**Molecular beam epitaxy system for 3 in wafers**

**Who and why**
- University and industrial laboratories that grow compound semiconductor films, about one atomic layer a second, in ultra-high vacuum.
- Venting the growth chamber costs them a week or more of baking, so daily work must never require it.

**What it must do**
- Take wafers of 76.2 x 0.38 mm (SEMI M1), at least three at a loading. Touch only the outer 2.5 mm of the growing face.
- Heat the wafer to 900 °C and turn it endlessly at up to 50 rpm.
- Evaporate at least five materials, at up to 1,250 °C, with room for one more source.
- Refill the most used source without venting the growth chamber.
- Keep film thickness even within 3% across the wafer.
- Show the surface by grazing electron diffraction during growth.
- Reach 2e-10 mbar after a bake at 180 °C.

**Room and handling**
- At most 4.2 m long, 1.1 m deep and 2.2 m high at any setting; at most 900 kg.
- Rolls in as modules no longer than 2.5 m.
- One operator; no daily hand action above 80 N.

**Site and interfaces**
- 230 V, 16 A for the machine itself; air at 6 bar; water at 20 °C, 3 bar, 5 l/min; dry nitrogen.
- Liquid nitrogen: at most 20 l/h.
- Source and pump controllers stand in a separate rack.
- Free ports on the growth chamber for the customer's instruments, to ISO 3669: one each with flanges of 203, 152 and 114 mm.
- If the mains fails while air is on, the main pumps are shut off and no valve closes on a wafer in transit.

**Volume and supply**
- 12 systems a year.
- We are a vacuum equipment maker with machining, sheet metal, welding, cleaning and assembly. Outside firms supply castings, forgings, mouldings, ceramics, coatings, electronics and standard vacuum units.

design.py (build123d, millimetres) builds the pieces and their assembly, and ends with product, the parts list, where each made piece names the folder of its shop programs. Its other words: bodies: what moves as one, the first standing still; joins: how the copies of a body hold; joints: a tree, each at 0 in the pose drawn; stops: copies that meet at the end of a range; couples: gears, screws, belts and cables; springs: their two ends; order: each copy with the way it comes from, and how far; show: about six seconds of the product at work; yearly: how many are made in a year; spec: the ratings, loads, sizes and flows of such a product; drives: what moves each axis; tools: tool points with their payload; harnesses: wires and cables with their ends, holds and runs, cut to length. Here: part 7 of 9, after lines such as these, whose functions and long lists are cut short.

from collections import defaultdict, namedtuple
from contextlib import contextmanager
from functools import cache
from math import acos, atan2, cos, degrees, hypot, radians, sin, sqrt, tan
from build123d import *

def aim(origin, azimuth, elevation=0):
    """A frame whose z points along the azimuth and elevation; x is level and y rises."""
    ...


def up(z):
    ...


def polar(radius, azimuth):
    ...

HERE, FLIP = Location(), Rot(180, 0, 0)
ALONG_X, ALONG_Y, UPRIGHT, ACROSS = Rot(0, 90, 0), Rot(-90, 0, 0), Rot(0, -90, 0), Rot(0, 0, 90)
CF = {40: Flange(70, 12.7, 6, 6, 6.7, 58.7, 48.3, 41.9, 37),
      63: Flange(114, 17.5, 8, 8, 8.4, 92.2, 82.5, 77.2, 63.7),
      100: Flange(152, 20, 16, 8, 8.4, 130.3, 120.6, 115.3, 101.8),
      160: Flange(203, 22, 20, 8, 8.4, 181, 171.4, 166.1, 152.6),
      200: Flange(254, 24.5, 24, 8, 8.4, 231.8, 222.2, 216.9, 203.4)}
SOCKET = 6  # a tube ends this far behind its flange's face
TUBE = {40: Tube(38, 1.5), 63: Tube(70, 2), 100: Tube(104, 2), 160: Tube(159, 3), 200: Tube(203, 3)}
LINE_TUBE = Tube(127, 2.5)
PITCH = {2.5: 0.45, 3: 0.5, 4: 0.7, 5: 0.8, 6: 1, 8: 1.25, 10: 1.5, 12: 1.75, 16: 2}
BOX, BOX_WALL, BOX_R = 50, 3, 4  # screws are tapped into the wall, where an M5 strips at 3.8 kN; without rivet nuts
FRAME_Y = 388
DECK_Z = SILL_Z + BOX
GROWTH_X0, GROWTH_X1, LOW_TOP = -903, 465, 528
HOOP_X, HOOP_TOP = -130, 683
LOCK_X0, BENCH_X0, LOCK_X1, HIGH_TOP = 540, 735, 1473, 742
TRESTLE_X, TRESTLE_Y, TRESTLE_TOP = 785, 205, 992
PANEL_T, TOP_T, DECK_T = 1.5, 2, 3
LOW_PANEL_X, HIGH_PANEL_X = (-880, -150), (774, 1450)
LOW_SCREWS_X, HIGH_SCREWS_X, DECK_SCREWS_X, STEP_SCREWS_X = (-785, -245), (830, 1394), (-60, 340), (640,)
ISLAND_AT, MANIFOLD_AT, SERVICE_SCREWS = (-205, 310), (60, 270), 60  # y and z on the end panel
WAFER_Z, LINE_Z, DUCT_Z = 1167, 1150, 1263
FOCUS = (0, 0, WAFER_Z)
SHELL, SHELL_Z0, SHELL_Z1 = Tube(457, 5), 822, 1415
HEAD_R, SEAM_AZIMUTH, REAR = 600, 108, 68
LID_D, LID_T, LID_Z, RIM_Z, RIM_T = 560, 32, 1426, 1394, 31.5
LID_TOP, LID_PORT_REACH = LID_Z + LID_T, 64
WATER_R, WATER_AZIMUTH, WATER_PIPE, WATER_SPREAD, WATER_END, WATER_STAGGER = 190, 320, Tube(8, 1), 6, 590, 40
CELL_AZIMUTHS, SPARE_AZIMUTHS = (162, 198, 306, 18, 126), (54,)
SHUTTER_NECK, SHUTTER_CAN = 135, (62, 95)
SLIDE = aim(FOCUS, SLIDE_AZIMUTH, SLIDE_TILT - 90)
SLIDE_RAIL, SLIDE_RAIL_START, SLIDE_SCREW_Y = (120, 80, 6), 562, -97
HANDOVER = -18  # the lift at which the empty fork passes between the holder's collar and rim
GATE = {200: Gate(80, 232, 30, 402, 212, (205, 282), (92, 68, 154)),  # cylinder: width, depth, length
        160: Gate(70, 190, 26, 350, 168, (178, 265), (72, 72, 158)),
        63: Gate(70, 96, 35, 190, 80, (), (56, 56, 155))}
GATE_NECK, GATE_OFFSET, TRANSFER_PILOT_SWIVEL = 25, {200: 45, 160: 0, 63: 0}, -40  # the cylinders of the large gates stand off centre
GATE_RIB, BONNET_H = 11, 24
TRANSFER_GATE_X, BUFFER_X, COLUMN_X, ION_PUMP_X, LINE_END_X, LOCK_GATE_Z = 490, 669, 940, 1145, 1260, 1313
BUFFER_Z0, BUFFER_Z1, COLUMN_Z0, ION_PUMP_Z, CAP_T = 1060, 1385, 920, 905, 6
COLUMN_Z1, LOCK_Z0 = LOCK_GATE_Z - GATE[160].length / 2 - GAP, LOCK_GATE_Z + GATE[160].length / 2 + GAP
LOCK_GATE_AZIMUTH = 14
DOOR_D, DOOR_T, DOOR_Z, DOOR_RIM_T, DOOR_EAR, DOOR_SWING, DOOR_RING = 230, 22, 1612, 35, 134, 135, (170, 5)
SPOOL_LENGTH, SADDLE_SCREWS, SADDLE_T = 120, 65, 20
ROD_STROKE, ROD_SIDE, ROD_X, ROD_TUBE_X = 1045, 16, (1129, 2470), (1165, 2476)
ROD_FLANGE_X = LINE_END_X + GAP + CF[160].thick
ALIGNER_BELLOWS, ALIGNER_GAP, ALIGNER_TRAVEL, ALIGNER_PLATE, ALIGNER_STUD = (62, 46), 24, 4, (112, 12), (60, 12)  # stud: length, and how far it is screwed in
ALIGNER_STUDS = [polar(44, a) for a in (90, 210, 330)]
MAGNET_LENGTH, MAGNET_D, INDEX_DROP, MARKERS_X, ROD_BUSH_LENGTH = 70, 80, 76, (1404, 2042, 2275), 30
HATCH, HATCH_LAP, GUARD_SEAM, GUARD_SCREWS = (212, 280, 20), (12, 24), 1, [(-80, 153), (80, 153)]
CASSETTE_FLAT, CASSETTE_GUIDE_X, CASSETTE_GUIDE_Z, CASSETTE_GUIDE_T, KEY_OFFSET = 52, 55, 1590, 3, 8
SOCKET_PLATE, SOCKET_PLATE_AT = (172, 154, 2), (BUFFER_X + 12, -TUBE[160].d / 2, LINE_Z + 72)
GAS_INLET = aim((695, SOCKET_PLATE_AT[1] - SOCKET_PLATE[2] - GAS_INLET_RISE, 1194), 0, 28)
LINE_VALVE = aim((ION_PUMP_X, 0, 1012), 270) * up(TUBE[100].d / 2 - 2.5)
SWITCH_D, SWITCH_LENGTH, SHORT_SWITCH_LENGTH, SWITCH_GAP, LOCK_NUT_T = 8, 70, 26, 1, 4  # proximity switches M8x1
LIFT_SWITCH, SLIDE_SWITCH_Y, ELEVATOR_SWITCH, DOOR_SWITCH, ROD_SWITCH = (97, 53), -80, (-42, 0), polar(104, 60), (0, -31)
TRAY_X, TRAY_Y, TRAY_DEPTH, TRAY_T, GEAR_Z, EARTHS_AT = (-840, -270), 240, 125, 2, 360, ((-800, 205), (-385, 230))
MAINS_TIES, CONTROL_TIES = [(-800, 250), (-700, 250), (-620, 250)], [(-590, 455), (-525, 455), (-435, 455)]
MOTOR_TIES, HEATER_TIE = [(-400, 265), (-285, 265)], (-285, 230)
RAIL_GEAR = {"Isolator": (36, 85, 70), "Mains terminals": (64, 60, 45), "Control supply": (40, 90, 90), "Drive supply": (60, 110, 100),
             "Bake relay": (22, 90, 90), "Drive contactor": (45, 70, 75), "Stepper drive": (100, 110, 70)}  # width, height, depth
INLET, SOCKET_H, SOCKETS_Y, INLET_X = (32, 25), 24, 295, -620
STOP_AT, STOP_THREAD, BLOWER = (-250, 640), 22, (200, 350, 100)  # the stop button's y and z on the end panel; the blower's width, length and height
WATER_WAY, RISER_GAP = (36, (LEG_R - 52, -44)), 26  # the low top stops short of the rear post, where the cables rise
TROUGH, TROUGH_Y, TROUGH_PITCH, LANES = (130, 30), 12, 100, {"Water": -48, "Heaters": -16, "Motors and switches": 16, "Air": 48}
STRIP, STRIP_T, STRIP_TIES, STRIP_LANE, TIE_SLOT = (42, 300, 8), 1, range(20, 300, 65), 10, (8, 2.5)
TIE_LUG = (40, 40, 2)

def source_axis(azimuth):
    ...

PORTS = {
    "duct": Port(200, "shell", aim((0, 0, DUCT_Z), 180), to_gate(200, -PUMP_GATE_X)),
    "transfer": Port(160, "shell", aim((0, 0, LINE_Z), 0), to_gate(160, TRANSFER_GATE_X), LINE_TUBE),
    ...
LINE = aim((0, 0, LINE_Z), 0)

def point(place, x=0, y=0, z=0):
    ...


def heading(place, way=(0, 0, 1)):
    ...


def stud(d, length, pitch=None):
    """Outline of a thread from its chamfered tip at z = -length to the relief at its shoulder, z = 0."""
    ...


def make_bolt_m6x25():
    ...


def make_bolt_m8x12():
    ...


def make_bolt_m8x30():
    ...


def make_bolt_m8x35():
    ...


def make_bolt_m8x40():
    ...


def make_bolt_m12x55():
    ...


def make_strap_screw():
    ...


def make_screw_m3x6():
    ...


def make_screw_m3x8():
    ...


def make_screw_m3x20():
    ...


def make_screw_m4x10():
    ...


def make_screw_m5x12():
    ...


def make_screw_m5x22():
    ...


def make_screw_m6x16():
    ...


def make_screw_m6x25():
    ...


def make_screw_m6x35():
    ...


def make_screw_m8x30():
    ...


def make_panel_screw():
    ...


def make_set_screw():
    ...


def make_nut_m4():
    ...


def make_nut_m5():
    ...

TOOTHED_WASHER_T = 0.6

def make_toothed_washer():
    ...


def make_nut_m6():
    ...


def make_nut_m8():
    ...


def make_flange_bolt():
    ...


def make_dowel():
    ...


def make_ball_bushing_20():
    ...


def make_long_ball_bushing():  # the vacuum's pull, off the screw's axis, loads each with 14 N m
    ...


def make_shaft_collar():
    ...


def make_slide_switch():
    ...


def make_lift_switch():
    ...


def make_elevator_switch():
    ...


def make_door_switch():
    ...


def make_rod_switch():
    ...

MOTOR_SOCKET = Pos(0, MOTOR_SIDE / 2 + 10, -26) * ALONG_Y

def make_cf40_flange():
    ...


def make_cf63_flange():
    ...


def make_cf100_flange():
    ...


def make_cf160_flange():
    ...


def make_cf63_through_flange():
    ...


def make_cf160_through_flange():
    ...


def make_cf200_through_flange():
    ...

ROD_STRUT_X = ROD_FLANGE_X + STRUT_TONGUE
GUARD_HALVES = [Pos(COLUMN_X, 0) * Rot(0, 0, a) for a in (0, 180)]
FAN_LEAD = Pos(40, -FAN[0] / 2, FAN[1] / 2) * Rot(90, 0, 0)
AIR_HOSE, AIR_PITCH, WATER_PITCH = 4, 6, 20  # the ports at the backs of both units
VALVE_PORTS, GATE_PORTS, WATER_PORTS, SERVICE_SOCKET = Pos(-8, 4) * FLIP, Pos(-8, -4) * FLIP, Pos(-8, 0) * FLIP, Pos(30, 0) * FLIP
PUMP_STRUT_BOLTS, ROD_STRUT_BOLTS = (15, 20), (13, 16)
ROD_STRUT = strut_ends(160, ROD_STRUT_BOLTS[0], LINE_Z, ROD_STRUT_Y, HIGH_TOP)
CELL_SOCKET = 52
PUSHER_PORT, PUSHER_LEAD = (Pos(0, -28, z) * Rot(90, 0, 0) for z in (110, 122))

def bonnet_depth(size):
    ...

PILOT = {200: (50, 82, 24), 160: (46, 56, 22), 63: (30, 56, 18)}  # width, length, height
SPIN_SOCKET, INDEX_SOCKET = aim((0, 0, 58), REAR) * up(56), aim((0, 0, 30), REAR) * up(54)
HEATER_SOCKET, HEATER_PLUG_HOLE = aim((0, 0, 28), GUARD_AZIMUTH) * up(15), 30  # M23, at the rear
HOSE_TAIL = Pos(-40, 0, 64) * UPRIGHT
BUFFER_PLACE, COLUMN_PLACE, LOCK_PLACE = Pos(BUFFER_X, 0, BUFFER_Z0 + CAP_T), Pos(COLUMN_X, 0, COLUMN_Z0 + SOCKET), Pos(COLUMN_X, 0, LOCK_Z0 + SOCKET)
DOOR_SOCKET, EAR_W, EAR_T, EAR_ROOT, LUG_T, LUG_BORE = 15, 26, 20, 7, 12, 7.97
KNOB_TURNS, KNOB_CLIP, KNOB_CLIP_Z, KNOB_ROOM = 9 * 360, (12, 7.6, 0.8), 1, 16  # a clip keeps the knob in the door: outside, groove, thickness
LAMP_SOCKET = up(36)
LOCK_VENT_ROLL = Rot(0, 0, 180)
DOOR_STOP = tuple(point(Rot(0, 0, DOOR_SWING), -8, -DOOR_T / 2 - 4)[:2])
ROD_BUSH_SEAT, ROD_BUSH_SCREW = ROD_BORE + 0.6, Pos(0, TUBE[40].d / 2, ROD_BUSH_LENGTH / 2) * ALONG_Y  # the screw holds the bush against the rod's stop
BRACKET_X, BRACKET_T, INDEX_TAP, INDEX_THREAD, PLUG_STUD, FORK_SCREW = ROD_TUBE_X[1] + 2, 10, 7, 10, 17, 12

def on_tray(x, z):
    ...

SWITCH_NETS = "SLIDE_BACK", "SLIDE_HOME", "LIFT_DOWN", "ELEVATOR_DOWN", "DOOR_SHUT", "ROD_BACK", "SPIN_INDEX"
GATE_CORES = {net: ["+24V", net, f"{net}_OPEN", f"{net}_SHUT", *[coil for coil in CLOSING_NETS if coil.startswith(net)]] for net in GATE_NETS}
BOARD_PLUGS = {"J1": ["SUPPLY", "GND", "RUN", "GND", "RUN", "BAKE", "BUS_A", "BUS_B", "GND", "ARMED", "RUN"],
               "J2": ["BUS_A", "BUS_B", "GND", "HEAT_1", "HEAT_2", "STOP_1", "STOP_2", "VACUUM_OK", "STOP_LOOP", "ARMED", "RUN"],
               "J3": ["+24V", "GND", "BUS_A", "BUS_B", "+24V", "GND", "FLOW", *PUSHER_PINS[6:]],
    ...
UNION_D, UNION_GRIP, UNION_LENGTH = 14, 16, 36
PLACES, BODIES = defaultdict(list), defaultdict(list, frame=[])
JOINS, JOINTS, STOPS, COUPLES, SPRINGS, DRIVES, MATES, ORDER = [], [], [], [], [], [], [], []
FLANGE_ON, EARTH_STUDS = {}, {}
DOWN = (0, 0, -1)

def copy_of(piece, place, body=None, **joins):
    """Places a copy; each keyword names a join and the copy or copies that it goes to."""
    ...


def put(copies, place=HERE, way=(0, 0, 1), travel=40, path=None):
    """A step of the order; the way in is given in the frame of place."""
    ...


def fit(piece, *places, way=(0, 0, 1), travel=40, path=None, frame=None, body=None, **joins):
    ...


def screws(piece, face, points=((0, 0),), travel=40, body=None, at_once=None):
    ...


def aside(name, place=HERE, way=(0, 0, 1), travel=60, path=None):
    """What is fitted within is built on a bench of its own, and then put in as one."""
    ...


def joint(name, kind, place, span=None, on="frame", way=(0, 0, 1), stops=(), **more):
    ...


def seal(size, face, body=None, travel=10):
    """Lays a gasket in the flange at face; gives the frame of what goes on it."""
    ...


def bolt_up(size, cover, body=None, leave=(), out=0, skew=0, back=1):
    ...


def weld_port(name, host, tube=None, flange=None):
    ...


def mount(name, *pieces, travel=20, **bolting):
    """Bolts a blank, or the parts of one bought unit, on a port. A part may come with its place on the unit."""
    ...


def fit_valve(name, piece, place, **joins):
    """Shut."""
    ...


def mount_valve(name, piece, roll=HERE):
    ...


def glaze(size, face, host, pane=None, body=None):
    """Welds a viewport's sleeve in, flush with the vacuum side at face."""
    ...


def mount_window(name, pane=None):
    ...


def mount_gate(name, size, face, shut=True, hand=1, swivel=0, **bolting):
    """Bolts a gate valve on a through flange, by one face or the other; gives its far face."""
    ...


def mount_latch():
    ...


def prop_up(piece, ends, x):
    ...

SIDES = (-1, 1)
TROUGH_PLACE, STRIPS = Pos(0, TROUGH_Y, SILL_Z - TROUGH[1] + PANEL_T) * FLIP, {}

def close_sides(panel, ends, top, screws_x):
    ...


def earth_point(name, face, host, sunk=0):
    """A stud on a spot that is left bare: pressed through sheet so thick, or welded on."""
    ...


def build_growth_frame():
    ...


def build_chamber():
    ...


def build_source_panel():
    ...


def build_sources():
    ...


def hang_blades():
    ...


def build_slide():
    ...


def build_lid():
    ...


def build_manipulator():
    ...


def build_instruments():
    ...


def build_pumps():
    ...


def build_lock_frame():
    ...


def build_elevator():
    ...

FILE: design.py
def build_rod():
    name, follower_x = "transfer rod", ROD_X[1] - MAGNET_LENGTH
    cover = seal(160, PORTS["rod"].face)
    with aside("rod", cover, travel=270):
        flange = fit("Rod flange", cover)
        back, seat = LINE * up(ROD_FLANGE_X), LINE * up(ROD_FLANGE_X + ALIGNER_GAP)
        bellows = fit("Aligner bellows", back, weld=flange)
        plate = fit("Aligner plate", seat, weld=bellows)
        for p in ALIGNER_STUDS:
            fit("Nut M8", seat * Pos(*p) * FLIP, way=tuple(Vector(*p).normalized()), frame=seat)
        screws("Aligner stud", back * up(-ALIGNER_STUD[1]), ALIGNER_STUDS, 60)
        screws("Nut M8", seat * up(ALIGNER_PLATE[1]), ALIGNER_STUDS)
        tube = fit("Rod tube", LINE * up(ROD_TUBE_X[0]), travel=170, weld=plate)
        plug = fit("Rod plug", LINE * up(ROD_X[1]), weld=tube)
        with aside("inner rod", LINE, DOWN, 1340):
            rod = fit("Transfer rod", LINE * up(ROD_X[0]), body=name)
            stop = fit("Rod stop", LINE * up(ROD_TUBE_X[0] + ROD_BUSH_LENGTH + ROD_STROKE), travel=270, body=name, weld=rod)
            with aside("follower", LINE, travel=80):
                follower = fit("Rod follower", LINE * up(follower_x), body=name)
                fit("Follower ring", LINE * up(follower_x + 4), way=DOWN, body=name, press=follower)
                fit("Follower ring", LINE * up(ROD_X[1] - 14), body=name, press=follower)
            screws("Set screw", LINE * Pos(0, ROD_SIDE / 2 + 8, follower_x + MAGNET_LENGTH / 2) * ALONG_Y, body=name)
        bush = fit("Rod bush", LINE * up(ROD_TUBE_X[0]), way=DOWN, travel=80, press=tube)
        screws("Screw M4x10", LINE * up(ROD_TUBE_X[0]) * ROD_BUSH_SCREW)
        fit("Fork", Pos(ROD_STROKE, 0, LINE_Z), way=(-1, 0, 0), body=name)
        screws("Screw M4x10", Pos(ROD_X[0] + FORK_SCREW, 0, LINE_Z + ROD_SIDE / 2), body=name)
        with aside("magnet carriage", LINE, travel=90):
            grip = fit("Magnet carriage", LINE * up(follower_x), body=name)
            fit("Carriage bush", LINE * up(follower_x), way=DOWN, body=name, press=grip)
            fit("Carriage magnet", LINE * up(follower_x + 14), travel=70, body=name, magnet=follower)
            fit("Carriage bush", LINE * up(ROD_X[1] - 14), body=name, press=grip)
        index = LINE * Pos(0, -INDEX_DROP)
        fit("Index rod", index * up(ROD_FLANGE_X - INDEX_THREAD))
        for x in MARKERS_X:
            fit("Marker", index * up(x), travel=BRACKET_X + 30 - x)
            screws("Thumb screw", index * Pos(0, 5, x) * ALONG_Y, travel=12)
        fit("Rod bracket", LINE * up(BRACKET_X))
        screws("Nut M6", LINE * up(BRACKET_X + BRACKET_T))
        fit("Rod switch", LINE * Pos(*ROD_SWITCH, ROD_X[1] + SWITCH_GAP) * FLIP, way=DOWN)
    prop_up("Rod strut", ROD_STRUT, ROD_STRUT_X)
    bolt_up(160, cover, leave=ROD_STRUT_BOLTS, out=20, back=10)
    joint(name, "slide", LINE * up(follower_x), (0, ROD_STROKE), way=DOWN, stops=[(follower, plug), (stop, bush)], after={"transfer gate": GATE[160].stroke, "lift": HANDOVER})


COLUMN_TOP = Pos(COLUMN_X, 0, COLUMN_Z1) * Rot(0, 0, LOCK_GATE_AZIMUTH - 90)


def build_lock(gate_face, gas_inlet):
    cover, mouth = seal(160, gate_face), Pos(COLUMN_X, 0, DOOR_Z)
    hinge = mouth * Pos(DOOR_EAR, 0, DOOR_T / 2) * ALONG_Y
    with aside("load lock"):
        flange = fit("CF160 through flange", cover * FLIP)
        tube = fit("Lock tube", LOCK_PLACE, weld=flange)
        fit("Cassette guide", Pos(COLUMN_X, 0, CASSETTE_GUIDE_Z), weld=tube)
        rim = fit("Door rim", mouth, weld=tube)
        fit("Hinge lug", hinge * up(EAR_W / 2), hinge * up(-EAR_W / 2 - LUG_T), way=(1, 0, 0), weld=rim)
        for name in ("lock gauge", "lock vent", "lock roughing", "lamp"):
            weld_port(name, tube, "Lock side port")
        for name in ("turbo", "latch"):
            weld_port(name, tube)
    bolt_up(160, cover)
    mount("lock gauge", "Lock gauge", "Lock gauge head", out=30, skew=30)
    vent = mount_valve("lock vent", "Vent valve", LOCK_VENT_ROLL)
    fit("Vent pipe", HERE, path=[(0, -30, 30)], weld=[vent, gas_inlet])
    mount_valve("lock roughing", "Roughing valve")
    mount_latch()
    mount("lamp", "Degas lamp", travel=70)
    spool = seal(63, PORTS["turbo"].face)
    with aside("turbo spool", spool):
        flange = fit("CF63 through flange", spool * FLIP)
        tube = fit("Spool tube", spool * up(SOCKET), weld=flange)
        FLANGE_ON["spool"] = fit("CF63 flange", spool * up(SPOOL_LENGTH), weld=tube)
    bolt_up(63, spool)
    pump = seal(63, spool * up(SPOOL_LENGTH))
    put([copy_of(piece, pump) for piece in ("Turbopump", "Turbopump drive", "Turbopump cap")], pump)
    bolt_up(63, pump)
    fit("Door switch", mouth * Pos(*DOOR_SWITCH, -SWITCH_GAP), way=DOWN)
    fit("Door ring", mouth * up(-0.26 * DOOR_RING[1]))
    lugs = ["Hinge lug-1", "Hinge lug-2"]
    ear = mouth * Pos(-DOOR_EAR, 0)
    with aside("glazed door"):
        door = fit("Door", mouth, body="door")
        glaze(100, mouth, door, body="door")
        knob = fit("Door knob", ear * up(DOOR_T), body="door knob")
        fit("Knob clip", ear * up(KNOB_CLIP_Z), way=DOWN, body="door knob", snap=knob)
    for lug, side in zip(lugs, (HERE, FLIP)):
        seat = hinge * side * up(EAR_W / 2)
        brake = [copy_of("Torque hinge", seat, press=lug), copy_of("Torque hinge shaft", seat, "door", press=door)]
        put(brake, seat)
    stop = fit("Dowel", hinge * Pos(*DOOR_STOP, -25), travel=60, press=lugs)
    joint("door knob", "screw", ear * up(DOOR_T), (0, KNOB_TURNS), pitch=PITCH[8], comes_out=True)
    joint("door", "hinge", hinge, (0, DOOR_SWING), stops=[(door, rim), (door, stop)], after={"door knob": KNOB_TURNS}, holds_by=brake)


def build_transfer_module():
    inlet = seal(160, mount_gate("transfer gate", 160, PORTS["transfer"].face, swivel=TRANSFER_PILOT_SWIVEL, out=60))
    with aside("transfer module", way=(1, 0, 0), travel=400):
        build_lock_frame()
        with aside("transfer line", travel=760):
            buffer = fit("Buffer tube", BUFFER_PLACE)
            link = fit("Link tube", LINE * up(BUFFER_X), weld=buffer)
            column = fit("Column tube", COLUMN_PLACE, way=(1, 0, 0), weld=link)
            weld_port("buffer gauge", fit("Buffer cap", Pos(BUFFER_X, 0, BUFFER_Z0), way=DOWN, weld=buffer))
            weld_port("buffer inlet", buffer, flange="CF160 gate flange")
            line = weld_port("rod", column, flange="CF160 line flange")
            fit_valve("line pump-out", "Pump-out valve", LINE_VALVE, weld=weld_port("ion pump", line))
            weld_port("front spare", line, flange="CF160 reducing flange")
            weld_port("cassette window", column)
            weld_port("fork window", column, "Turbo port")
            fit("CF160 flange", Pos(BUFFER_X, 0, BUFFER_Z1), weld=buffer)
            fit("CF160 flange", Pos(COLUMN_X, 0, COLUMN_Z0) * FLIP, weld=column)
            fit("CF160 through flange", COLUMN_TOP, weld=column)
            saddle = fit("Saddle", aim((TRESTLE_X - SADDLE_T / 2, 0, TRESTLE_TOP), 0), way=(0, -1, 0), weld=link)
            earth_point("line earth", aim((TRESTLE_X + SADDLE_T / 2, 30, TRESTLE_TOP + 50), 0), saddle)
            plate = fit("Socket plate", aim(SOCKET_PLATE_AT, 270), weld=buffer)
            gas_inlet = fit("Gas inlet", GAS_INLET, way=(-1, 0, 0), weld=plate)
            build_elevator()
            gate_face = mount_gate("lock gate", 160, COLUMN_TOP, out=50, skew={1: 70, 18: -75})
            mount("buffer gauge", "Buffer gauge", "Buffer gauge head", out=60)
            mount("ion pump", "Ion pump", ("Ion pump magnet", Pos(40, 0)))
        screws("Screw M5x22", Pos(TRESTLE_X, 0, TRESTLE_TOP + 10), [(0, side * SADDLE_SCREWS) for side in SIDES], 25, at_once=1)
        for name, half in zip(("rear guard", "front guard"), GUARD_HALVES):
            foot = half * up(HIGH_TOP + TOP_T)
            with aside(name, half, path=[(0, 0, 2), (0, 160, 0)]):
                fit("Elevator guard", foot * up(TOP_T), weld=fit("Guard foot", foot))
            screws("Panel screw", foot * up(TOP_T), GUARD_SCREWS)
        top = seal(160, Pos(BUFFER_X, 0, BUFFER_Z1))
        fit("CF160 blank", top)
        bolt_up(160, top)
        mount("front spare", "CF160 blank")
        for name in ("cassette window", "fork window"):
            mount_window(name)
        build_rod()
        build_lock(gate_face, gas_inlet)
    bolt_up(160, inlet, out=60, skew=30)
    fit("Roughing hose", HERE, way=(0, 1, 0), travel=200, weld=["Roughing valve-1", "Roughing valve-2"])


build_growth_frame()
build_chamber()
build_source_panel()
build_lid()
build_slide()
build_sources()
build_manipulator()
hang_blades()
build_instruments()
build_pumps()
build_transfer_module()
close_sides("Low panel", LOW_PANEL_X, LOW_TOP, LOW_SCREWS_X)
close_sides("High panel", HIGH_PANEL_X, HIGH_TOP, HIGH_SCREWS_X)
MATES.extend([FLANGE_ON[name], f"CF{PORTS[name].size} flange", point(PORTS[name].face), heading(PORTS[name].face)]
             for name in (*[f"source {a}" for a in SPARE_AZIMUTHS], "large spare", "upper spare", "side spare", "transfer spare", "front spare", "pyrometer", "screen"))

# ---------------------------------------------------------------- wiring and hoses: led under the decks and up the rear
HARNESSES = []
X_WAY, Y_WAY, Z_WAY = (1, 0, 0), (0, 1, 0), (0, 0, 1)
LAGGING = "grey sleeve"  # glass fibre, over hoses that are baked
THIN, MEDIUM, THICK = 4, 7, 10  # from a face to the middle of the bundle on it


def place_of(copy):
    piece, number = copy.rsplit("-", 1)
    return PLACES[piece][int(number) - 1]


def around(radius, azimuth, z, x=0):
    return point(aim((x, 0, z), azimuth), z=radius)


def board_pin(net):
    return next((reference, pins.index(net) + 1) for reference, pins in BOARD_PLUGS.items() if net in pins)


class Harness:
    """Each end and hold gives back its name, so that a run is written as the fitter lays it; the numbers in a run are free lengths."""

    def __init__(self, name):
        self.ends, self.holds, self.runs, self.wires, self.cables = {}, {}, [], [], []
        HARNESSES.append({"name": name, "after": "Roughing hose-1", **vars(self)})
        self.lane = TROUGH_Y + LANES.get(name, 0)

    def end(self, name, copy, by, at=HERE, **more):
        place = place_of(copy) * at
        self.ends[name] = {"on": copy, "by": by, "at": point(place), "out": heading(place), "row": heading(place, X_WAY), **more}
        return name

    def terminals(self, name, unit, side, pitch=6):
        """The screw terminals on a rail unit's top (1) or bottom (-1)."""
        _, height, depth = RAIL_GEAR[unit]
        return self.end(name, f"{unit}-1", "ferrule", Pos(0, side * height / 2, 0.7 * depth - 8) * Rot(-90 * side, 0, 0), pitch=pitch)

    def rack_socket(self, name, kind):
        return self.end(name, f"{kind} socket-1", "ferrule", up(SOCKET_H), pitch=4)

    def earth(self, name, way):
        """A ring on that earth point's stud; the wire leaves that way."""
        stud, sunk = EARTH_STUDS[name]
        return self.end(name, stud, "ring M5", up(sunk + TOOTHED_WASHER_T), out=list(way), row=heading(place_of(stud)))

    def plug(self, reference):
        self.ends[reference] = {"board": "Interlock board-1", "ref": reference, "keyed": "coding pins"}
        return reference

    def fork(self, name, at, along, **held):
        self.holds[name] = {"at": list(at), "along": list(along), **held}
        return name

    def tie(self, name, copy, at, along):  # stainless ties above the decks, where the machine is baked
        return self.fork(name, at, along, tie=copy)

    def tape(self, name, copy, at, along):  # glass-cloth tape
        return self.fork(name, at, along, by="tape", on=copy)

    def on_tray(self, name, bridge, off=MEDIUM):
        return self.tie(name, "Gear tray-1", point(on_tray(*bridge), z=off), X_WAY)

    def in_trough(self, name, x, off=MEDIUM):
        """Tied inside the cabinets; under the decks the bundles only lie in the trough."""
        held = {"tie": "Growth trough-1"} if x < HOOP_X else {"tie": "Lock trough-1"} if x > BENCH_X0 else {}
        return self.fork(name, (x, self.lane, TROUGH_PLACE.position.Z + off), X_WAY, **held)

    def on_strip(self, strip, lane, row, off=MEDIUM):
        place = place_of(STRIPS[strip])
        return self.tie(f"{strip} {row}", STRIPS[strip], point(place, lane * (STRIP_LANE + 2), STRIP_TIES[row - 1], STRIP_T + off), heading(place, Y_WAY))

    def laced(self, strip, lane, rows, off=MEDIUM):
        via = [self.on_strip(strip, lane, rows[0], off)]
        for last, row in zip(rows, rows[1:]):
            via += [STRIP_TIES.step * (row - last) + 1, self.on_strip(strip, lane, row, off)]
        return via

    def on_rim(self, azimuth, off=MEDIUM):
        return self.tape("rim", "Chamber flange-1", around(LID_D / 2 + off, azimuth, RIM_Z + RIM_T / 2), Z_WAY)

    def on_lug(self, lane):
        return self.tie("lid", "Tie lug-1", point(place_of("Tie lug-1"), lane * STRIP_LANE, TIE_LUG[1] - 12, TIE_LUG[2] + MEDIUM), Z_WAY)

    def past_window(self, side, reach):
        """Up one side of the fork window's port, at so far from the column's axis."""
        return self.tape("column", "Turbo port-1", (COLUMN_X + side * (TUBE[63].d / 2 + THIN), reach, LINE_Z), Z_WAY)

    def up_shell(self, name, azimuth, z, off=MEDIUM):
        return self.tape(name, "Shell-1", around(SHELL.d / 2 + off, azimuth, z), Z_WAY)

    def run(self, *via, **how):
        self.runs.append({"via": [list(v) if isinstance(v, tuple) else v for v in via], **how})

    def along_trough(self, *via, **how):
        self.run(*via, **how, **{"in": self.holds[via[-1]].get("tie", "Growth trough-1")})

    def wire(self, size, amps, *links):
        self.wires.extend([net, start, end, f"{size} {colour}", amps] for net, start, end, colour in links)

    def cable(self, kind, d, start, end, first, nets, colours, amps=0, pins=None):
        """Its cores take the pins from first onward at the start."""
        cores = [[net, str(first + k), str(pins[k] if pins else k + 1), colour, amps] for k, (net, colour) in enumerate(zip(nets, colours))]
        self.cables.append({"kind": kind, "d": d, "from": start, "to": end, "cores": cores})

    def hose(self, kind, d, start, end):
        self.cables.append({"kind": kind, "d": d, "from": start, "to": end})


def wire_mains():
    h = Harness("Mains")
    left, middle, right = (h.on_tray(name, bridge) for name, bridge in zip(("left", "middle", "right"), MAINS_TIES))
    h.run(h.end("inlet", "Mains inlet-1", "spade 6.3", up(SOCKET_H), pitch=10), 120, (-590, 270, 245), right, 81, middle, 88,
          h.fork("foot", point(on_tray(MAINS_TIES[1][0] - 50, MAINS_TIES[1][1]), z=2 * THICK), X_WAY), 55, left)
    h.run(right, 105, h.terminals("relay", "Bake relay", -1, 10))
    h.run(right, 120, h.terminals("contactor", "Drive contactor", -1, 10))
    h.run(middle, 125, h.terminals("drives", "Drive supply", -1))
    h.run(middle, 110, (-680, 262, 275), h.terminals("control", "Control supply", -1))
    h.run(middle, 105, h.terminals("block", "Mains terminals", -1, 5))
    h.run(left, 95, h.terminals("switched", "Isolator", -1, 18))
    h.run(left, 255, (-836, 262, 290), (-836, 268, 420), h.terminals("feed", "Isolator", 1, 18), cover="sleeve")
    h.run("foot", 67, h.earth("earth", X_WAY))
    h.run(left, 148, (-858, 240, 250), h.on_tray("front", MAINS_TIES[0], -TRAY_T - THIN), 315, h.on_tray("front top", CONTROL_TIES[0], -TRAY_T - THIN), 140,
          h.end("blower", "Bake blower-1", "spade 6.3", Pos(-BLOWER[0] / 2, -138, -BLOWER[2] / 4) * UPRIGHT, pitch=10), cover="sleeve")
    live, neutral, earth = "brown", "blue", "green-yellow"
    h.wire("2.5 mm2", 12.6, ("L_IN", "inlet.1", "feed.1", live), ("N_IN", "inlet.3", "feed.2", neutral), ("L", "switched.1", "block.1", live), ("N", "switched.2", "block.5", neutral))
    h.wire("2.5 mm2", 0, ("PE", "inlet.2", "block.9", earth), ("PE", "block.10", "earth.1", earth))
    h.wire("1.5 mm2", 0.4, ("L", "block.2", "control.1", live), ("N", "block.6", "control.2", neutral))
    h.wire("1.5 mm2", 1.3, ("L", "block.3", "drives.1", live), ("N", "block.7", "drives.2", neutral))
    h.wire("2.5 mm2 silicone", 10.9, ("L", "block.4", "contactor.1", live), ("RUN_L", "contactor.2", "relay.1", live), ("BAKE_L", "relay.2", "blower.1", "black"),
           ("N", "block.8", "contactor.3", neutral), ("BAKE_N", "contactor.4", "blower.2", neutral))
    h.wire("2.5 mm2 silicone", 0, ("PE", "block.11", "drives.3", earth), ("PE", "block.12", "blower.3", earth))


def wire_control():
    h = Harness("Control")
    left, middle, right = h.fork("left", point(on_tray(*CONTROL_TIES[0]), z=30), X_WAY), h.on_tray("middle", CONTROL_TIES[1], THIN), h.on_tray("right", CONTROL_TIES[2], THIN)
    h.run(h.terminals("control", "Control supply", 1), 140, left, 75, middle, 91, right, 140, (-400, 295, 430), h.plug("J1"))
    h.run(h.terminals("drives", "Drive supply", 1), 85, left)
    h.run(h.terminals("relay", "Bake relay", 1), 125, middle)
    h.run(h.terminals("contactor", "Drive contactor", 1, 7), 100, middle)
    h.run(h.terminals("stepper", "Stepper drive", 1), 165, (-482, 266, 442), right)
    h.wire("0.75 mm2", 1.4, ("SUPPLY", "control.1", "J1.1", "red"), ("GND", "control.2", "J1.2", "blue"))
    h.wire("1.5 mm2", 5, ("+48V", "drives.1", "contactor.1", "orange"), ("+48V_RUN", "contactor.2", "stepper.1", "orange"), ("0V", "drives.2", "stepper.2", "blue"))
    h.wire("0.5 mm2", 0.13, ("RUN", "J1.3", "contactor.3", "red"), ("GND", "J1.4", "contactor.4", "blue"), ("RUN", "J1.5", "relay.1", "red"), ("BAKE", "J1.6", "relay.2", "white"))
    h.wire("0.5 mm2", 0.14, ("ARMED", "J1.10", "contactor.5", "violet"), ("RUN", "J1.11", "contactor.6", "red"))
    h.cable("3x0.14 screened cable", 3.6, "J1", "stepper", 7, BOARD_PLUGS["J1"][6:], ("white", "brown", "green"), 0.05, (3, 4, 5))


def wire_rack_line():
    h = Harness("Rack line")
    h.run(h.plug("J2"), 240, (-450, 330, 300), h.rack_socket("rack", "Signal"))
    h.cable("12x0.14 screened cable", 6.3, "J2", "rack", 1, BOARD_PLUGS["J2"], ("white", "brown", "green", "yellow", "grey", "pink", "blue", "red", "black", "violet", "orange"), 0.2)


def wire_heaters():
    """Power and a thermocouple pair from the rack's sockets to each cell, the wafer heater and the lock's lamp; the earth wires of the vessels and the lock's frame."""
    h, plug = Harness("Heaters"), {"amps": 20, "mm2": 4, "keyed": "numbered sleeves"}
    cells = {a: h.end(f"cell {a}", f"Cell feedthrough-{k + 1}", "M17 4", up(CELL_SOCKET), exit=heading(source_axis(a), (0, -1, 0)), **plug) for k, a in enumerate(CELL_AZIMUTHS)}
    slide = h.end("slide cell", "Long cell feedthrough-1", "M17 4", up(CELL_SOCKET), **plug)
    heater = h.end("heater", "Heater feedthrough-1", "M23 6", HEATER_SOCKET)
    h.run(h.rack_socket("sensors", "Thermocouple"), 195, h.on_tray("tray", HEATER_TIE, THICK))
    h.run(h.rack_socket("power", "Power"), 100, "tray")
    h.run("tray", 270, (-160, 300, 240), *h.laced("hoop", 0, (2, 4, 5), THICK), 195, (-100, 290, 622),
          *h.laced("beam", 0, (1, 3, 4)), cover="braid")
    h.run("tray", 430, (-235, 190, 215), (-310, 30, 150), h.in_trough("cabinet", -200), cover="braid")
    h.along_trough("cabinet", 351, h.in_trough("deck", 150), cover="braid")
    h.run("deck", 652, h.in_trough("bench", 800, THIN), cover="braid")
    h.run("deck", 330, (225, h.lane, 108), (255, 25, DECK_Z), *h.laced("post", -1, (1, 3, 5)), cover="braid")
    over_beam = [[(HOOP_X + 48, y + 45, HOOP_TOP + MEDIUM), (HOOP_X, y, HOOP_TOP + 2 * MEDIUM)] for y in (75, -92)]
    for way in (("hoop 5", 250, (-175, 265, 640), cells[126]), ("beam 1", 365, *over_beam[0], cells[162]), ("beam 4", 345, *over_beam[1], cells[198]),
                ("post 5", 225, cells[18]), ("post 5", 435, (150, 10, 650), (115, -120, 675), cells[306])):
        h.run(*way, cover="braid")
    h.run("bench", 700, (930, -20, 150), (1000, -170, 150), point(SLIDE, z=1300), slide, cover="braid")  # a loop for the slide's stroke
    h.run("hoop 5", 460, (-90, 305, 625), around(262, 106, 780), h.up_shell("shell foot", 106, 960, THIN), 360, around(236, 92, 1150), h.up_shell("shell top", 76, 1280, THIN), 150,
          h.on_rim(72, THIN), 80, h.on_lug(1), 580, around(270, 74, 1780), heater, cover="grey braid")
    lamp = h.end("lamp", "Degas lamp-1", "M17 4", LAMP_SOCKET, exit=DOWN, **plug)
    h.run("bench", 590, (900, 40, 120), (900, 170, 175), (815, 290, 220), *h.laced("bench", 0, (1, 3, 5), THIN), 415, (722, 295, 700), (737, 258, 768),
          h.tape("trestle", "Trestle post-2", (TRESTLE_X + 1, TRESTLE_Y + THIN, TRESTLE_TOP - 20), Z_WAY), 345, (815, 192, 1040), (955, 108, 1075),
          h.past_window(1, 98), 355, around(150, 62, LOCK_GATE_Z, COLUMN_X), lamp, cover="grey braid")
    h.run(h.earth("tray earth", X_WAY), 95, "tray")
    h.run("post 5", 190, (162, 40, 665), h.earth("chamber earth", DOWN))
    h.run("bench 1", 140, h.earth("frame earth", Z_WAY))
    h.run("trestle", 225, (800, 170, 1040), h.earth("line earth", Y_WAY))
    h.wire("4 mm2 PTFE flex", 0, *[("PE", "tray earth.1", f"{name} earth.1", "green-yellow") for name in ("chamber", "frame")], ("PE", "frame earth.1", "line earth.1", "green-yellow"))
    pins, wiring = iter(range(1, 19)), {heater: ("2.5 mm2 PTFE flex", 10, 2), lamp: ("2.5 mm2 PTFE flex", 10.5, 1)}
    for k, load in enumerate((*cells.values(), slide, heater, lamp)):
        net, (size, amps, pairs) = load.upper().replace(" ", "_"), wiring.get(load, ("4 mm2 PTFE flex", 16, 1))
        for pin in range(3, 3 + 2 * pairs, 2):
            h.wire(size, amps, (f"{net}+", f"power.{next(pins)}", f"{load}.{pin}", "red"), (f"{net}-", f"power.{next(pins)}", f"{load}.{pin + 1}", "black"))
        h.cable("2x0.22 screened PTFE flex cable, compensating, for type C", 3, "sensors", load, 2 * k + 1, (f"{net}_TC+", f"{net}_TC-"), ("white", "red"))

def wire_motors():
    """The four steppers, the six position switches, the spindle's index sensor and the stop button."""
    h, side = Harness("Motors and switches"), SLIDE_RAIL[0] / 2 + THIN
    motors = [h.end(name, copy, "M12 4", socket, keyed="numbered sleeves") for name, copy, socket in (
        ("lift", "Lift motor-1", MOTOR_SOCKET), ("spin", "Spin motor-1", SPIN_SOCKET), ("slide", "Slide motor-1", MOTOR_SOCKET), ("elevator", "Slide motor-2", MOTOR_SOCKET))]
    switches = [h.end(net.lower(), copy, "lead", up(-SWITCH_LENGTH) * FLIP)
                for net, copy in zip(SWITCH_NETS, ("Slide switch-1", "Slide switch-2", "Lift switch-1", "Elevator switch-1", "Door switch-1"))]
    switches += [h.end("rod_back", "Rod switch-1", "lead", up(-SHORT_SWITCH_LENGTH) * FLIP), h.end("spin_index", "Spin motor-1", "M8 3", INDEX_SOCKET)]
    h.run(h.terminals("stepper", "Stepper drive", -1, 5), 120, h.on_tray("drive", MOTOR_TIES[0]), 116, h.on_tray("tray", MOTOR_TIES[1]), 60, h.fork("board", (-230, 262, 275), X_WAY))
    for reference, z in (("J4", 370), ("J5", 325)):
        h.run(h.plug(reference), 170, (-280, 305, z), "board")
    h.run(h.plug("J7"), 190, (-350, 300, 275), "board")
    # to the manipulator
    h.run("board", 200, (-135, 285, 275), *h.laced("hoop", 1, (2, 4, 5)), 465, (-78, 318, 625), around(262, 102, 780),
          h.up_shell("shell foot", 101, 960), 360, around(238, 86, 1150), h.up_shell("shell top", 70, 1280), 150, h.on_rim(66), 79, h.on_lug(-1), cover="ties")
    h.run("lid", 430, around(245, REAR, 1710), "spin")
    h.run("lid", 380, around(235, REAR - 4, 1680), "spin_index")
    h.run("lid", 205, around(250, 62, 1535), "lift")
    h.run("lid", 180, around(255, 68, 1520), h.tape("lid top", "Lid-1", (LIFT_SWITCH[0], 130, LID_TOP + THIN), Y_WAY), 100, "lift_down")
    # to the slide, the elevator and the stop button
    h.run("board", 450, (-190, 200, 240), (-300, 45, 175), h.in_trough("cabinet", -200), cover="ties")
    h.along_trough("cabinet", 621, h.in_trough("deck", 420))
    h.along_trough("deck", 481, h.in_trough("bench", 900))
    h.run("deck", 245, (478, h.lane, 110), (505, 22, 160), (535, 14, 183), h.tape("step", "Step-1", (620, 0, DECK_Z + DECK_T + MEDIUM), X_WAY), cover="ties")
    h.run("step", 95, h.tape("step end", "Step-1", (695, -35, DECK_Z + DECK_T + MEDIUM), Y_WAY), cover="ties")
    h.run("step end", 142, "slide")
    h.run("step end", 185, (690, -100, 215), h.tape("rail foot", "Slide rail-1", point(SLIDE, side, -110, 1100), heading(SLIDE)), cover="ties")
    h.run("rail foot", 130, point(SLIDE, side + 45, -105, 1060), "slide_back")
    h.run("rail foot", 301, h.tape("rail head", "Slide rail-1", point(SLIDE, side, -110, 800), heading(SLIDE)), 135, point(SLIDE, side + 50, -90, 745), "slide_home")
    h.run("bench", 340, (990, 80, 160), (985, 140, 250), "elevator")
    h.run("bench", 245, (950, 20, 160), "elevator_down")
    h.along_trough("bench", 402, h.in_trough("lock end", 1300, THIN))
    corner = [h.tape(f"corner {z}", "High post-2", (LOCK_X1 - BOX / 2, BOX - FRAME_Y + THIN, z), Z_WAY) for z in (320, 460, 600)]
    h.run("lock end", 515, (1390, -60, 175), corner[0], 141, corner[1], 141, corner[2], 149, (1390, -290, 635), h.end("stop", "Stop contacts-1", "ferrule", up(42), pitch=6))
    # to the door and the rod's far end
    h.run("bench", 590, (990, 110, 160), (830, 300, 220), *h.laced("bench", 1, (1, 3, 5), THIN), 425, (724, 305, 700), (740, 270, 765),
          h.tape("trestle", "Trestle post-2", (TRESTLE_X + 10, TRESTLE_Y + THIN, TRESTLE_TOP - 20), Z_WAY), cover="ties")
    wall = TUBE[160].d / 2 + THIN
    h.run("trestle", 265, (815, 190, 1040), h.past_window(-1, 92), 335, around(118, 104, LOCK_GATE_Z, COLUMN_X),
          h.tape("lock", "Lock tube-1", around(wall, 70, 1450, COLUMN_X), Z_WAY), 100, "door_shut")
    stations, index = (1460, 1595, 1730, 1865, 1985, 2100, 2220, 2330, 2432), []
    for x, ahead in zip(stations, (*stations[1:], None)):
        index.append(h.tie(f"index {x}", "Index rod-1", (x, 7, LINE_Z - INDEX_DROP), X_WAY))
        if ahead:
            detours = [(marker, 19, LINE_Z - INDEX_DROP) for marker in MARKERS_X if x < marker < ahead]
            index += [ahead - x + 1 + 4 * len(detours), *detours]
    line = [h.tape(f"line {x}", "Rod port-1", (x, LINE_TUBE.d / 2 + THIN, LINE_Z), X_WAY) for x in (ION_PUMP_X - 100, ION_PUMP_X)]
    h.run("trestle", 265, (825, 195, 1035), h.tape("column foot", "Column tube-1", (COLUMN_X, wall, 1080), X_WAY), 140, line[0], 101, line[1],
          380, (LINE_END_X, 110, 1125), (MARKERS_X[0], 19, LINE_Z - INDEX_DROP), *index, 148,
          (BRACKET_X, 28, 1082), (BRACKET_X + 44, 16, 1105), "rod_back")
    for k, motor in enumerate(motors):
        h.cable("4x0.5 screened PTFE flex cable", 5, "stepper", motor, 4 * k + 1, [f"{motor.upper()}_{phase}" for phase in ("A+", "A-", "B+", "B-")], ("brown", "white", "blue", "black"), 3)
    for net, sensor in zip(SWITCH_NETS, switches):
        reference, pin = board_pin(net)
        kind, pins = ("flex cable", (1, 3, 4)) if net == "SPIN_INDEX" else ("cable", None)
        h.cable(f"3x0.14 screened PTFE {kind}", 3.2, reference, sensor, pin - 2, ("+24V", "GND", net), ("brown", "blue", "black"), 0.02, pins)
    h.cable("4x0.25 screened cable", 5, "J7", "stop", 1, BOARD_PLUGS["J7"], ("brown", "white", "green", "yellow"), 0.2)


def lay_air():
    """Hoses from the valve island; the cables of the gates' pilots, the pushers' switches, the island and the flow switches go with them."""
    h = Harness("Air")

    def hose(start, end):
        h.hose("PFA air hose", AIR_HOSE, start, end)
        return end

    def to_shutter(number, side, *way):
        """Down the rear of its housing, and over the end of its drive to the far fitting."""
        copy, (d, length) = f"Shutter drive-{number}", SHUTTER_CAN
        can, beside, on_tube = place_of(copy), side * (d / 2 + THIN), side * (TUBE[40].d / 2 + THIN)
        h.run(*way, h.tape(f"port {number}", f"Shutter port-{number - 1}", point(can, on_tube, 0, -SHUTTER_NECK - 44), heading(can)), 127,
              point(can, side * (CF[40].outside / 2 + MEDIUM), 0, -SHUTTER_NECK),
              h.tape(f"housing {number}", f"Shutter housing-{number}", point(can, on_tube, 0, -SHUTTER_NECK / 2), heading(can)), 145,
              h.tape(f"drive {number}", copy, point(can, beside, 0, length - 20), heading(can)), 110,
              point(can, side * 8, 0, length + 36), hose("valves", h.end(f"shutter {number}", copy, "fitting", Pos(-19 * side, 0, length + 12))), cover=LAGGING)

    def girdle(azimuth, z=972):
        return h.tape(f"shell {azimuth}", "Shell-1", around(SHELL.d / 2 + THIN, azimuth, z), heading(aim(FOCUS, azimuth), X_WAY))

    def to_pusher(name, copy, *way):
        """Its hose, and the cable of the reed switches at both ends of its stroke."""
        port, (reference, pin) = place_of(copy) * PUSHER_PORT, board_pin(f"{name.upper().replace(' ', '_')}_BACK")
        h.run(*way, h.fork(f"{name} fork", point(port, 0, 6, 45), heading(port)), cover=LAGGING)
        h.run(f"{name} fork", 47, hose("valves", h.end(name, copy, "fitting", PUSHER_PORT)), cover=LAGGING)
        h.run(f"{name} fork", 47, h.end(f"{name} switches", copy, "lead", PUSHER_LEAD))
        h.cable("3x0.14 PTFE cable", 3, reference, f"{name} switches", pin - 1, BOARD_PLUGS[reference][pin - 2:], ("brown", "black", "white"), 0.01)

    def to_pilot(name, size, number, side, *way):
        """Up the cylinder and along the pilot's side; one cable serves its solenoids and both position switches."""
        copy, (across, deep, _), (width, length, height) = f"Gate {size} pilot-{number}", GATE[size].cylinder, PILOT[size]
        pilot, beside = place_of(copy), side * (deep / 2 + THIN)
        reference = next(plug for plug, pins in BOARD_PLUGS.items() if f"{name.upper()}_GATE" in pins)
        first = BOARD_PLUGS[reference].index(f"{name.upper()}_GATE")
        cylinder, (turn_length, loop) = f"Gate {size} cylinder-{number}", {200: (63, 125), 160: (74, 100), 63: (55, 120)}[size]
        last_hold = (copy, point(pilot, side * (width / 2 + THIN), 0, height - 8)) if size == 160 else (cylinder, point(pilot, beside, 0, -4))
        h.run(*way, h.tape(name, cylinder, point(pilot, beside, -40, -across / 2), heading(pilot, Y_WAY)), turn_length,
              h.tape(f"{name} pilot", *last_hold, heading(pilot)), cover=LAGGING)
        for what, by, y, z in (("air", "fitting", length / 4, height + 9), ("coil", "lead", -length / 4, height + 14)):
            h.run(f"{name} pilot", loop, h.end(f"{name} {what}", copy, by, Pos(0, y, z)), cover=LAGGING)
        hose("gates", f"{name} air")
        cores = GATE_CORES[f"{name.upper()}_GATE"]
        h.cable(f"{len(cores)}x0.14 PTFE cable", {4: 3.6, 5: 3.9}[len(cores)], reference, f"{name} coil", first, cores, ("brown", "blue", "black", "white", "grey"), 0.1)

    def on_flange(name, angle):
        face, cf = PORTS[name].face, CF[PORTS[name].size]
        return h.tape(f"{name} flange", FLANGE_ON[name], point(face, *polar(cf.outside / 2 + THIN, angle), -cf.thick / 2), heading(face))

    def on_gate(name, copy, x, *rises):
        low, high = (h.tape(f"{name} {rise}", copy, point(place_of(copy), x, rise), heading(place_of(copy), Y_WAY)) for rise in rises)
        return low, rises[1] - rises[0] + 1, high

    def on_bonnet(name, copy, x):
        return h.tape(f"{name} bonnet", copy, point(place_of(copy), x, GATE[200].top - BONNET_H / 2, -bonnet_depth(200) / 2 - THIN), heading(place_of(copy), X_WAY))

    h.fork("panel", (GROWTH_X0 + 130, ISLAND_AT[0] + 30, 280), X_WAY)
    for name, ports in (("valves", VALVE_PORTS), ("gates", GATE_PORTS)):
        h.run(h.end(name, "Valve island-1", "fitting", ports, pitch=AIR_PITCH), 145, "panel")
    h.run(h.end("island", "Valve island-1", "M8 4", SERVICE_SOCKET), 135, "panel")
    h.run(h.end("flow", "Water manifold-1", "M8 3", SERVICE_SOCKET), 250, (-835, -70, 270), "panel")
    h.run(h.end("fan", "Cabinet fan-1", "lead", FAN_LEAD), 295, (-880, 190, 315),
          h.tape("fan lead", "Service panel-1", (GROWTH_X0 - PANEL_T + THIN, -40, 335), Y_WAY), 220, (-850, -140, 310), "panel")
    h.run("panel", 435, (-640, -10, 160), h.in_trough("service end", -500, THICK), cover="spiral")
    h.along_trough("service end", 101, h.in_trough("cabinet", -400, THICK))
    h.run("cabinet", 375, (-290, 110, 150), (-255, 240, 195), h.fork("board", (-205, 305, 225), X_WAY), 148, *h.laced("hoop", -1, (2, 4, 5)), cover="spiral")
    h.run(h.plug("J3"), 315, (-300, 325, 400), (-250, 300, 240), "board", cover="spiral")
    h.run(h.plug("J8"), 340, (-335, 338, 385), (-262, 315, 232), "board", cover="spiral")
    h.run(h.plug("J6"), 220, (-305, 318, 290), (-255, 290, 215), "board", cover="spiral")
    h.run(h.plug("J9"), 260, (-385, 300, 262), (-275, 300, 212), "board")
    h.cable("4x0.25 screened cable", 5, "J3", "island", 1, BOARD_PLUGS["J3"], ("brown", "blue", "white", "black"), 0.4, (1, 3, 2, 4))
    h.cable("3x0.25 cable", 4.3, "J3", "flow", 5, BOARD_PLUGS["J3"][4:], ("brown", "blue", "black"), 0.05, (1, 3, 4))
    h.cable("2x0.25 cable", 3.8, "J9", "fan", 1, BOARD_PLUGS["J9"], ("red", "black"), 0.13)

    # round the growth chamber, and along its duct
    duct = [h.tape(f"duct {-x}", "Duct port-1", point(aim((x, 0, DUCT_Z), 90, 58), z=TUBE[200].d / 2 + MEDIUM), X_WAY) for x in range(-330, -700, -110)]
    h.run("hoop 5", 440, (-88, 295, 618), around(262, 111, 780), h.up_shell("shell foot", 111, 930, THICK), 302,
          h.up_shell("shell top", 114, 1230), 350, around(245, 126, 1305), around(245, 148, 1345), duct[0], 111, duct[1], cover=LAGGING)
    to_shutter(6, -1, "shell foot", 125, around(255, 117, 995))
    h.run("shell foot", 140, around(238, 122, 968), girdle(140), 149, girdle(176), cover=LAGGING)
    to_shutter(2, -1, "shell 140", 110)
    to_shutter(3, -1, "shell 176", 110)
    h.run("shell foot", 145, around(255, 101, 972), girdle(86), 92, girdle(64), 92, girdle(42), 92, girdle(20), 148, around(240, 6, 1035),
          girdle(354, 1050), 120, girdle(328, 1010), cover=LAGGING)
    to_shutter(5, 1, "shell 42", 115)
    to_shutter(4, 1, "shell 328", 115)
    to_pusher("flux gauge", "Flux pusher-1", "shell 328", 205, around(345, 322, 975))
    port = Pos(-19, 0, SHUTTER_CAN[1] + 12)
    h.run("shell 354", 480, (330, 0, 960), point(place_of("Shutter drive-1") * port, 0, 35, 25), hose("valves", h.end("shutter 1", "Shutter drive-1", "fitting", port)), cover=LAGGING)
    to_pusher("main shutter", "Pusher-1", duct[0], 515, (-385, 112, DUCT_Z), (-388, 105, 1030), (-390, 65, 972))
    edge = GATE[200].width / 2 + THIN
    to_pilot("pump", 200, 1, 1, duct[1], 111, duct[2], 111, duct[3], 100, on_flange("duct", 122), 140,
             *on_gate("pump gate", "Gate 200 body-1", -edge, 200, 300), 140, (-772, 112, 1625), on_bonnet("pump", "Gate 200 body-1", -60), 145)
    to_pilot("branch", 200, 2, -1, duct[1], 135, on_flange("branch", 140), 148,
             *on_gate("branch gate", "Gate 200 body-2", edge, 200, 300), 130, (-470, 245, 1625), on_bonnet("branch", "Gate 200 body-2", 85), 88)

    # to the transfer line
    h.along_trough("cabinet", 902, h.in_trough("deck", 500), cover="spiral")
    h.along_trough("deck", 401, h.in_trough("bench", 900))
    wall, edge = TUBE[160].d / 2 + MEDIUM, GATE[160].width / 2 + THIN
    h.run("bench", 525, (945, h.lane + 6, 132), (955, 120, 150), (800, 280, 215), *h.laced("bench", -1, (1, 3, 5)), 410, (720, 285, 700), (735, 245, 770),
          h.tape("trestle", "Trestle post-2", (TRESTLE_X - 10, TRESTLE_Y + MEDIUM, TRESTLE_TOP - 20), Z_WAY), cover="spiral")
    h.run("trestle", 245, (765, 180, 1045), h.tape("buffer", "Buffer tube-1", (BUFFER_X, wall, 1090), X_WAY), cover=LAGGING)
    to_pilot("transfer", 160, 1, -1, "buffer", 140, on_flange("buffer inlet", 200), 142,
             *on_gate("transfer gate", "Gate 160 body-1", edge, 70, 210), 320, (530, 75, 1490))
    to_pilot("source", 63, 1, -1, "buffer", 420, (590, 30, 1030), (545, -110, 915))
    beside_window = point(PORTS["fork window"].face, CF[63].outside / 2 + MEDIUM, 0, -CF[63].thick / 2)
    h.run("trestle", 225, (810, 190, 1045), h.tape("column", FLANGE_ON["fork window"], beside_window, Z_WAY), cover=LAGGING)
    to_pusher("latch", "Latch pusher-1", "column", 350, (COLUMN_X, 200, 1270), (COLUMN_X, 320, 1305))
    rim = h.tape("column flange", "CF160 through flange-1", around(CF[160].outside / 2 + THIN, 84, COLUMN_Z1 - CF[160].thick / 2, COLUMN_X), Z_WAY)
    to_pilot("lock", 160, 2, 1, "column", 165, rim, 130, (975, 130, 1295), *on_gate("lock gate", "Gate 160 body-2", -edge, 130, 230), 285, (1270, 150, 1272))


def lay_water():
    h = Harness("Water")
    h.run(h.end("manifold", "Water manifold-1", "fitting", WATER_PORTS, pitch=WATER_PITCH), 395, h.in_trough("service end", -600, THICK))
    h.along_trough("service end", 401, h.in_trough("cabinet", -200, THICK))
    h.run("cabinet", 695, (40, h.lane, TROUGH_PLACE.position.Z + THICK), (*WATER_WAY[1], DECK_Z + 20),
          h.fork("pair", around(WATER_R, WATER_AZIMUTH, WATER_END - 110), Z_WAY), cover="sleeve")
    for number, (name, length) in enumerate((("return", 93 + WATER_STAGGER), ("feed", 93)), 1):
        h.run("pair", length, h.end(name, f"Water union-{number}", "fitting", up(UNION_GRIP - UNION_LENGTH) * FLIP))
        h.hose("PU water hose", WATER_PIPE.d, "manifold", name)


def lay_pump_out_hose():
    h = Harness("Pump-out")
    h.run(h.end("valve", "Pump-out valve-1", "fitting", HOSE_TAIL), 335, point(SLIDE, -130, 50, 665),
          h.end("coupling", "Hose coupling-1", "fitting", up(36)), cover="braid")
    h.hose("rubber vacuum hose", 12, "valve", "coupling")


wire_mains()
wire_control()
wire_rack_line()
wire_heaters()
wire_motors()
lay_air()
lay_water()
lay_pump_out_hose()

if __name__ == "__main__":
    assembly = Compound(children=[
        *[place * make_bolt_m6x25() for place in PLACES["Bolt M6x25"]],  # Bolt M6x25
        *[place * make_bolt_m8x12() for place in PLACES["Bolt M8x12"]],  # Bolt M8x12
        *[place * make_bolt_m8x30() for place in PLACES["Bolt M8x30"]],  # Bolt M8x30
        *[place * make_bolt_m8x35() for place in PLACES["Bolt M8x35"]],  # Bolt M8x35
        *[place * make_bolt_m8x40() for place in PLACES["Bolt M8x40"]],  # Bolt M8x40
        *[place * make_bolt_m12x55() for place in PLACES["Bolt M12x55"]],  # Bolt M12x55
        *[place * make_strap_screw() for place in PLACES["Strap screw"]],  # Strap screw
        *[place * make_screw_m3x6() for place in PLACES["Screw M3x6"]],  # Screw M3x6
        *[place * make_screw_m3x8() for place in PLACES["Screw M3x8"]],  # Screw M3x8
        *[place * make_screw_m3x20() for place in PLACES["Screw M3x20"]],  # Screw M3x20
        *[place * make_screw_m4x10() for place in PLACES["Screw M4x10"]],  # Screw M4x10
        *[place * make_screw_m5x12() for place in PLACES["Screw M5x12"]],  # Screw M5x12
        *[place * make_screw_m5x22() for place in PLACES["Screw M5x22"]],  # Screw M5x22
        *[place * make_screw_m6x16() for place in PLACES["Screw M6x16"]],  # Screw M6x16
        *[place * make_screw_m6x25() for place in PLACES["Screw M6x25"]],  # Screw M6x25
        *[place * make_screw_m6x35() for place in PLACES["Screw M6x35"]],  # Screw M6x35
        *[place * make_screw_m8x30() for place in PLACES["Screw M8x30"]],  # Screw M8x30
        *[place * make_panel_screw() for place in PLACES["Panel screw"]],  # Panel screw
        *[place * make_set_screw() for place in PLACES["Set screw"]],  # Set screw
        *[place * make_nut_m4() for place in PLACES["Nut M4"]],  # Nut M4
        *[place * make_nut_m5() for place in PLACES["Nut M5"]],  # Nut M5
        *[place * make_toothed_washer() for place in PLACES["Toothed washer"]],  # Toothed washer
        *[place * make_nut_m6() for place in PLACES["Nut M6"]],  # Nut M6
        *[place * make_nut_m8() for place in PLACES["Nut M8"]],  # Nut M8
        *[place * make_flange_bolt() for place in PLACES["Flange bolt"]],  # Flange bolt
        *[place * make_dowel() for place in PLACES["Dowel"]],  # Dowel
        *[place * make_ball_bushing_20() for place in PLACES["Ball bushing 20"]],  # Ball bushing 20
        *[place * make_long_ball_bushing() for place in PLACES["Long ball bushing"]],  # Long ball bushing
        *[place * make_shaft_collar() for place in PLACES["Shaft collar"]],  # Shaft collar
        *[place * make_slide_switch() for place in PLACES["Slide switch"]],  # Slide switch
        *[place * make_lift_switch() for place in PLACES["Lift switch"]],  # Lift switch
        *[place * make_elevator_switch() for place in PLACES["Elevator switch"]],  # Elevator switch
        *[place * make_door_switch() for place in PLACES["Door switch"]],  # Door switch
        *[place * make_rod_switch() for place in PLACES["Rod switch"]],  # Rod switch
        *[place * make_cf40_flange() for place in PLACES["CF40 flange"]],  # CF40 flange
        *[place * make_cf63_flange() for place in PLACES["CF63 flange"]],  # CF63 flange
        *[place * make_cf100_flange() for place in PLACES["CF100 flange"]],  # CF100 flange
        *[place * make_cf160_flange() for place in PLACES["CF160 flange"]],  # CF160 flange
        *[place * make_cf63_through_flange() for place in PLACES["CF63 through flange"]],  # CF63 through flange
        *[place * make_cf160_through_flange() for place in PLACES["CF160 through flange"]],  # CF160 through flange
        *[place * make_cf200_through_flange() for place in PLACES["CF200 through flange"]],  # CF200 through flange
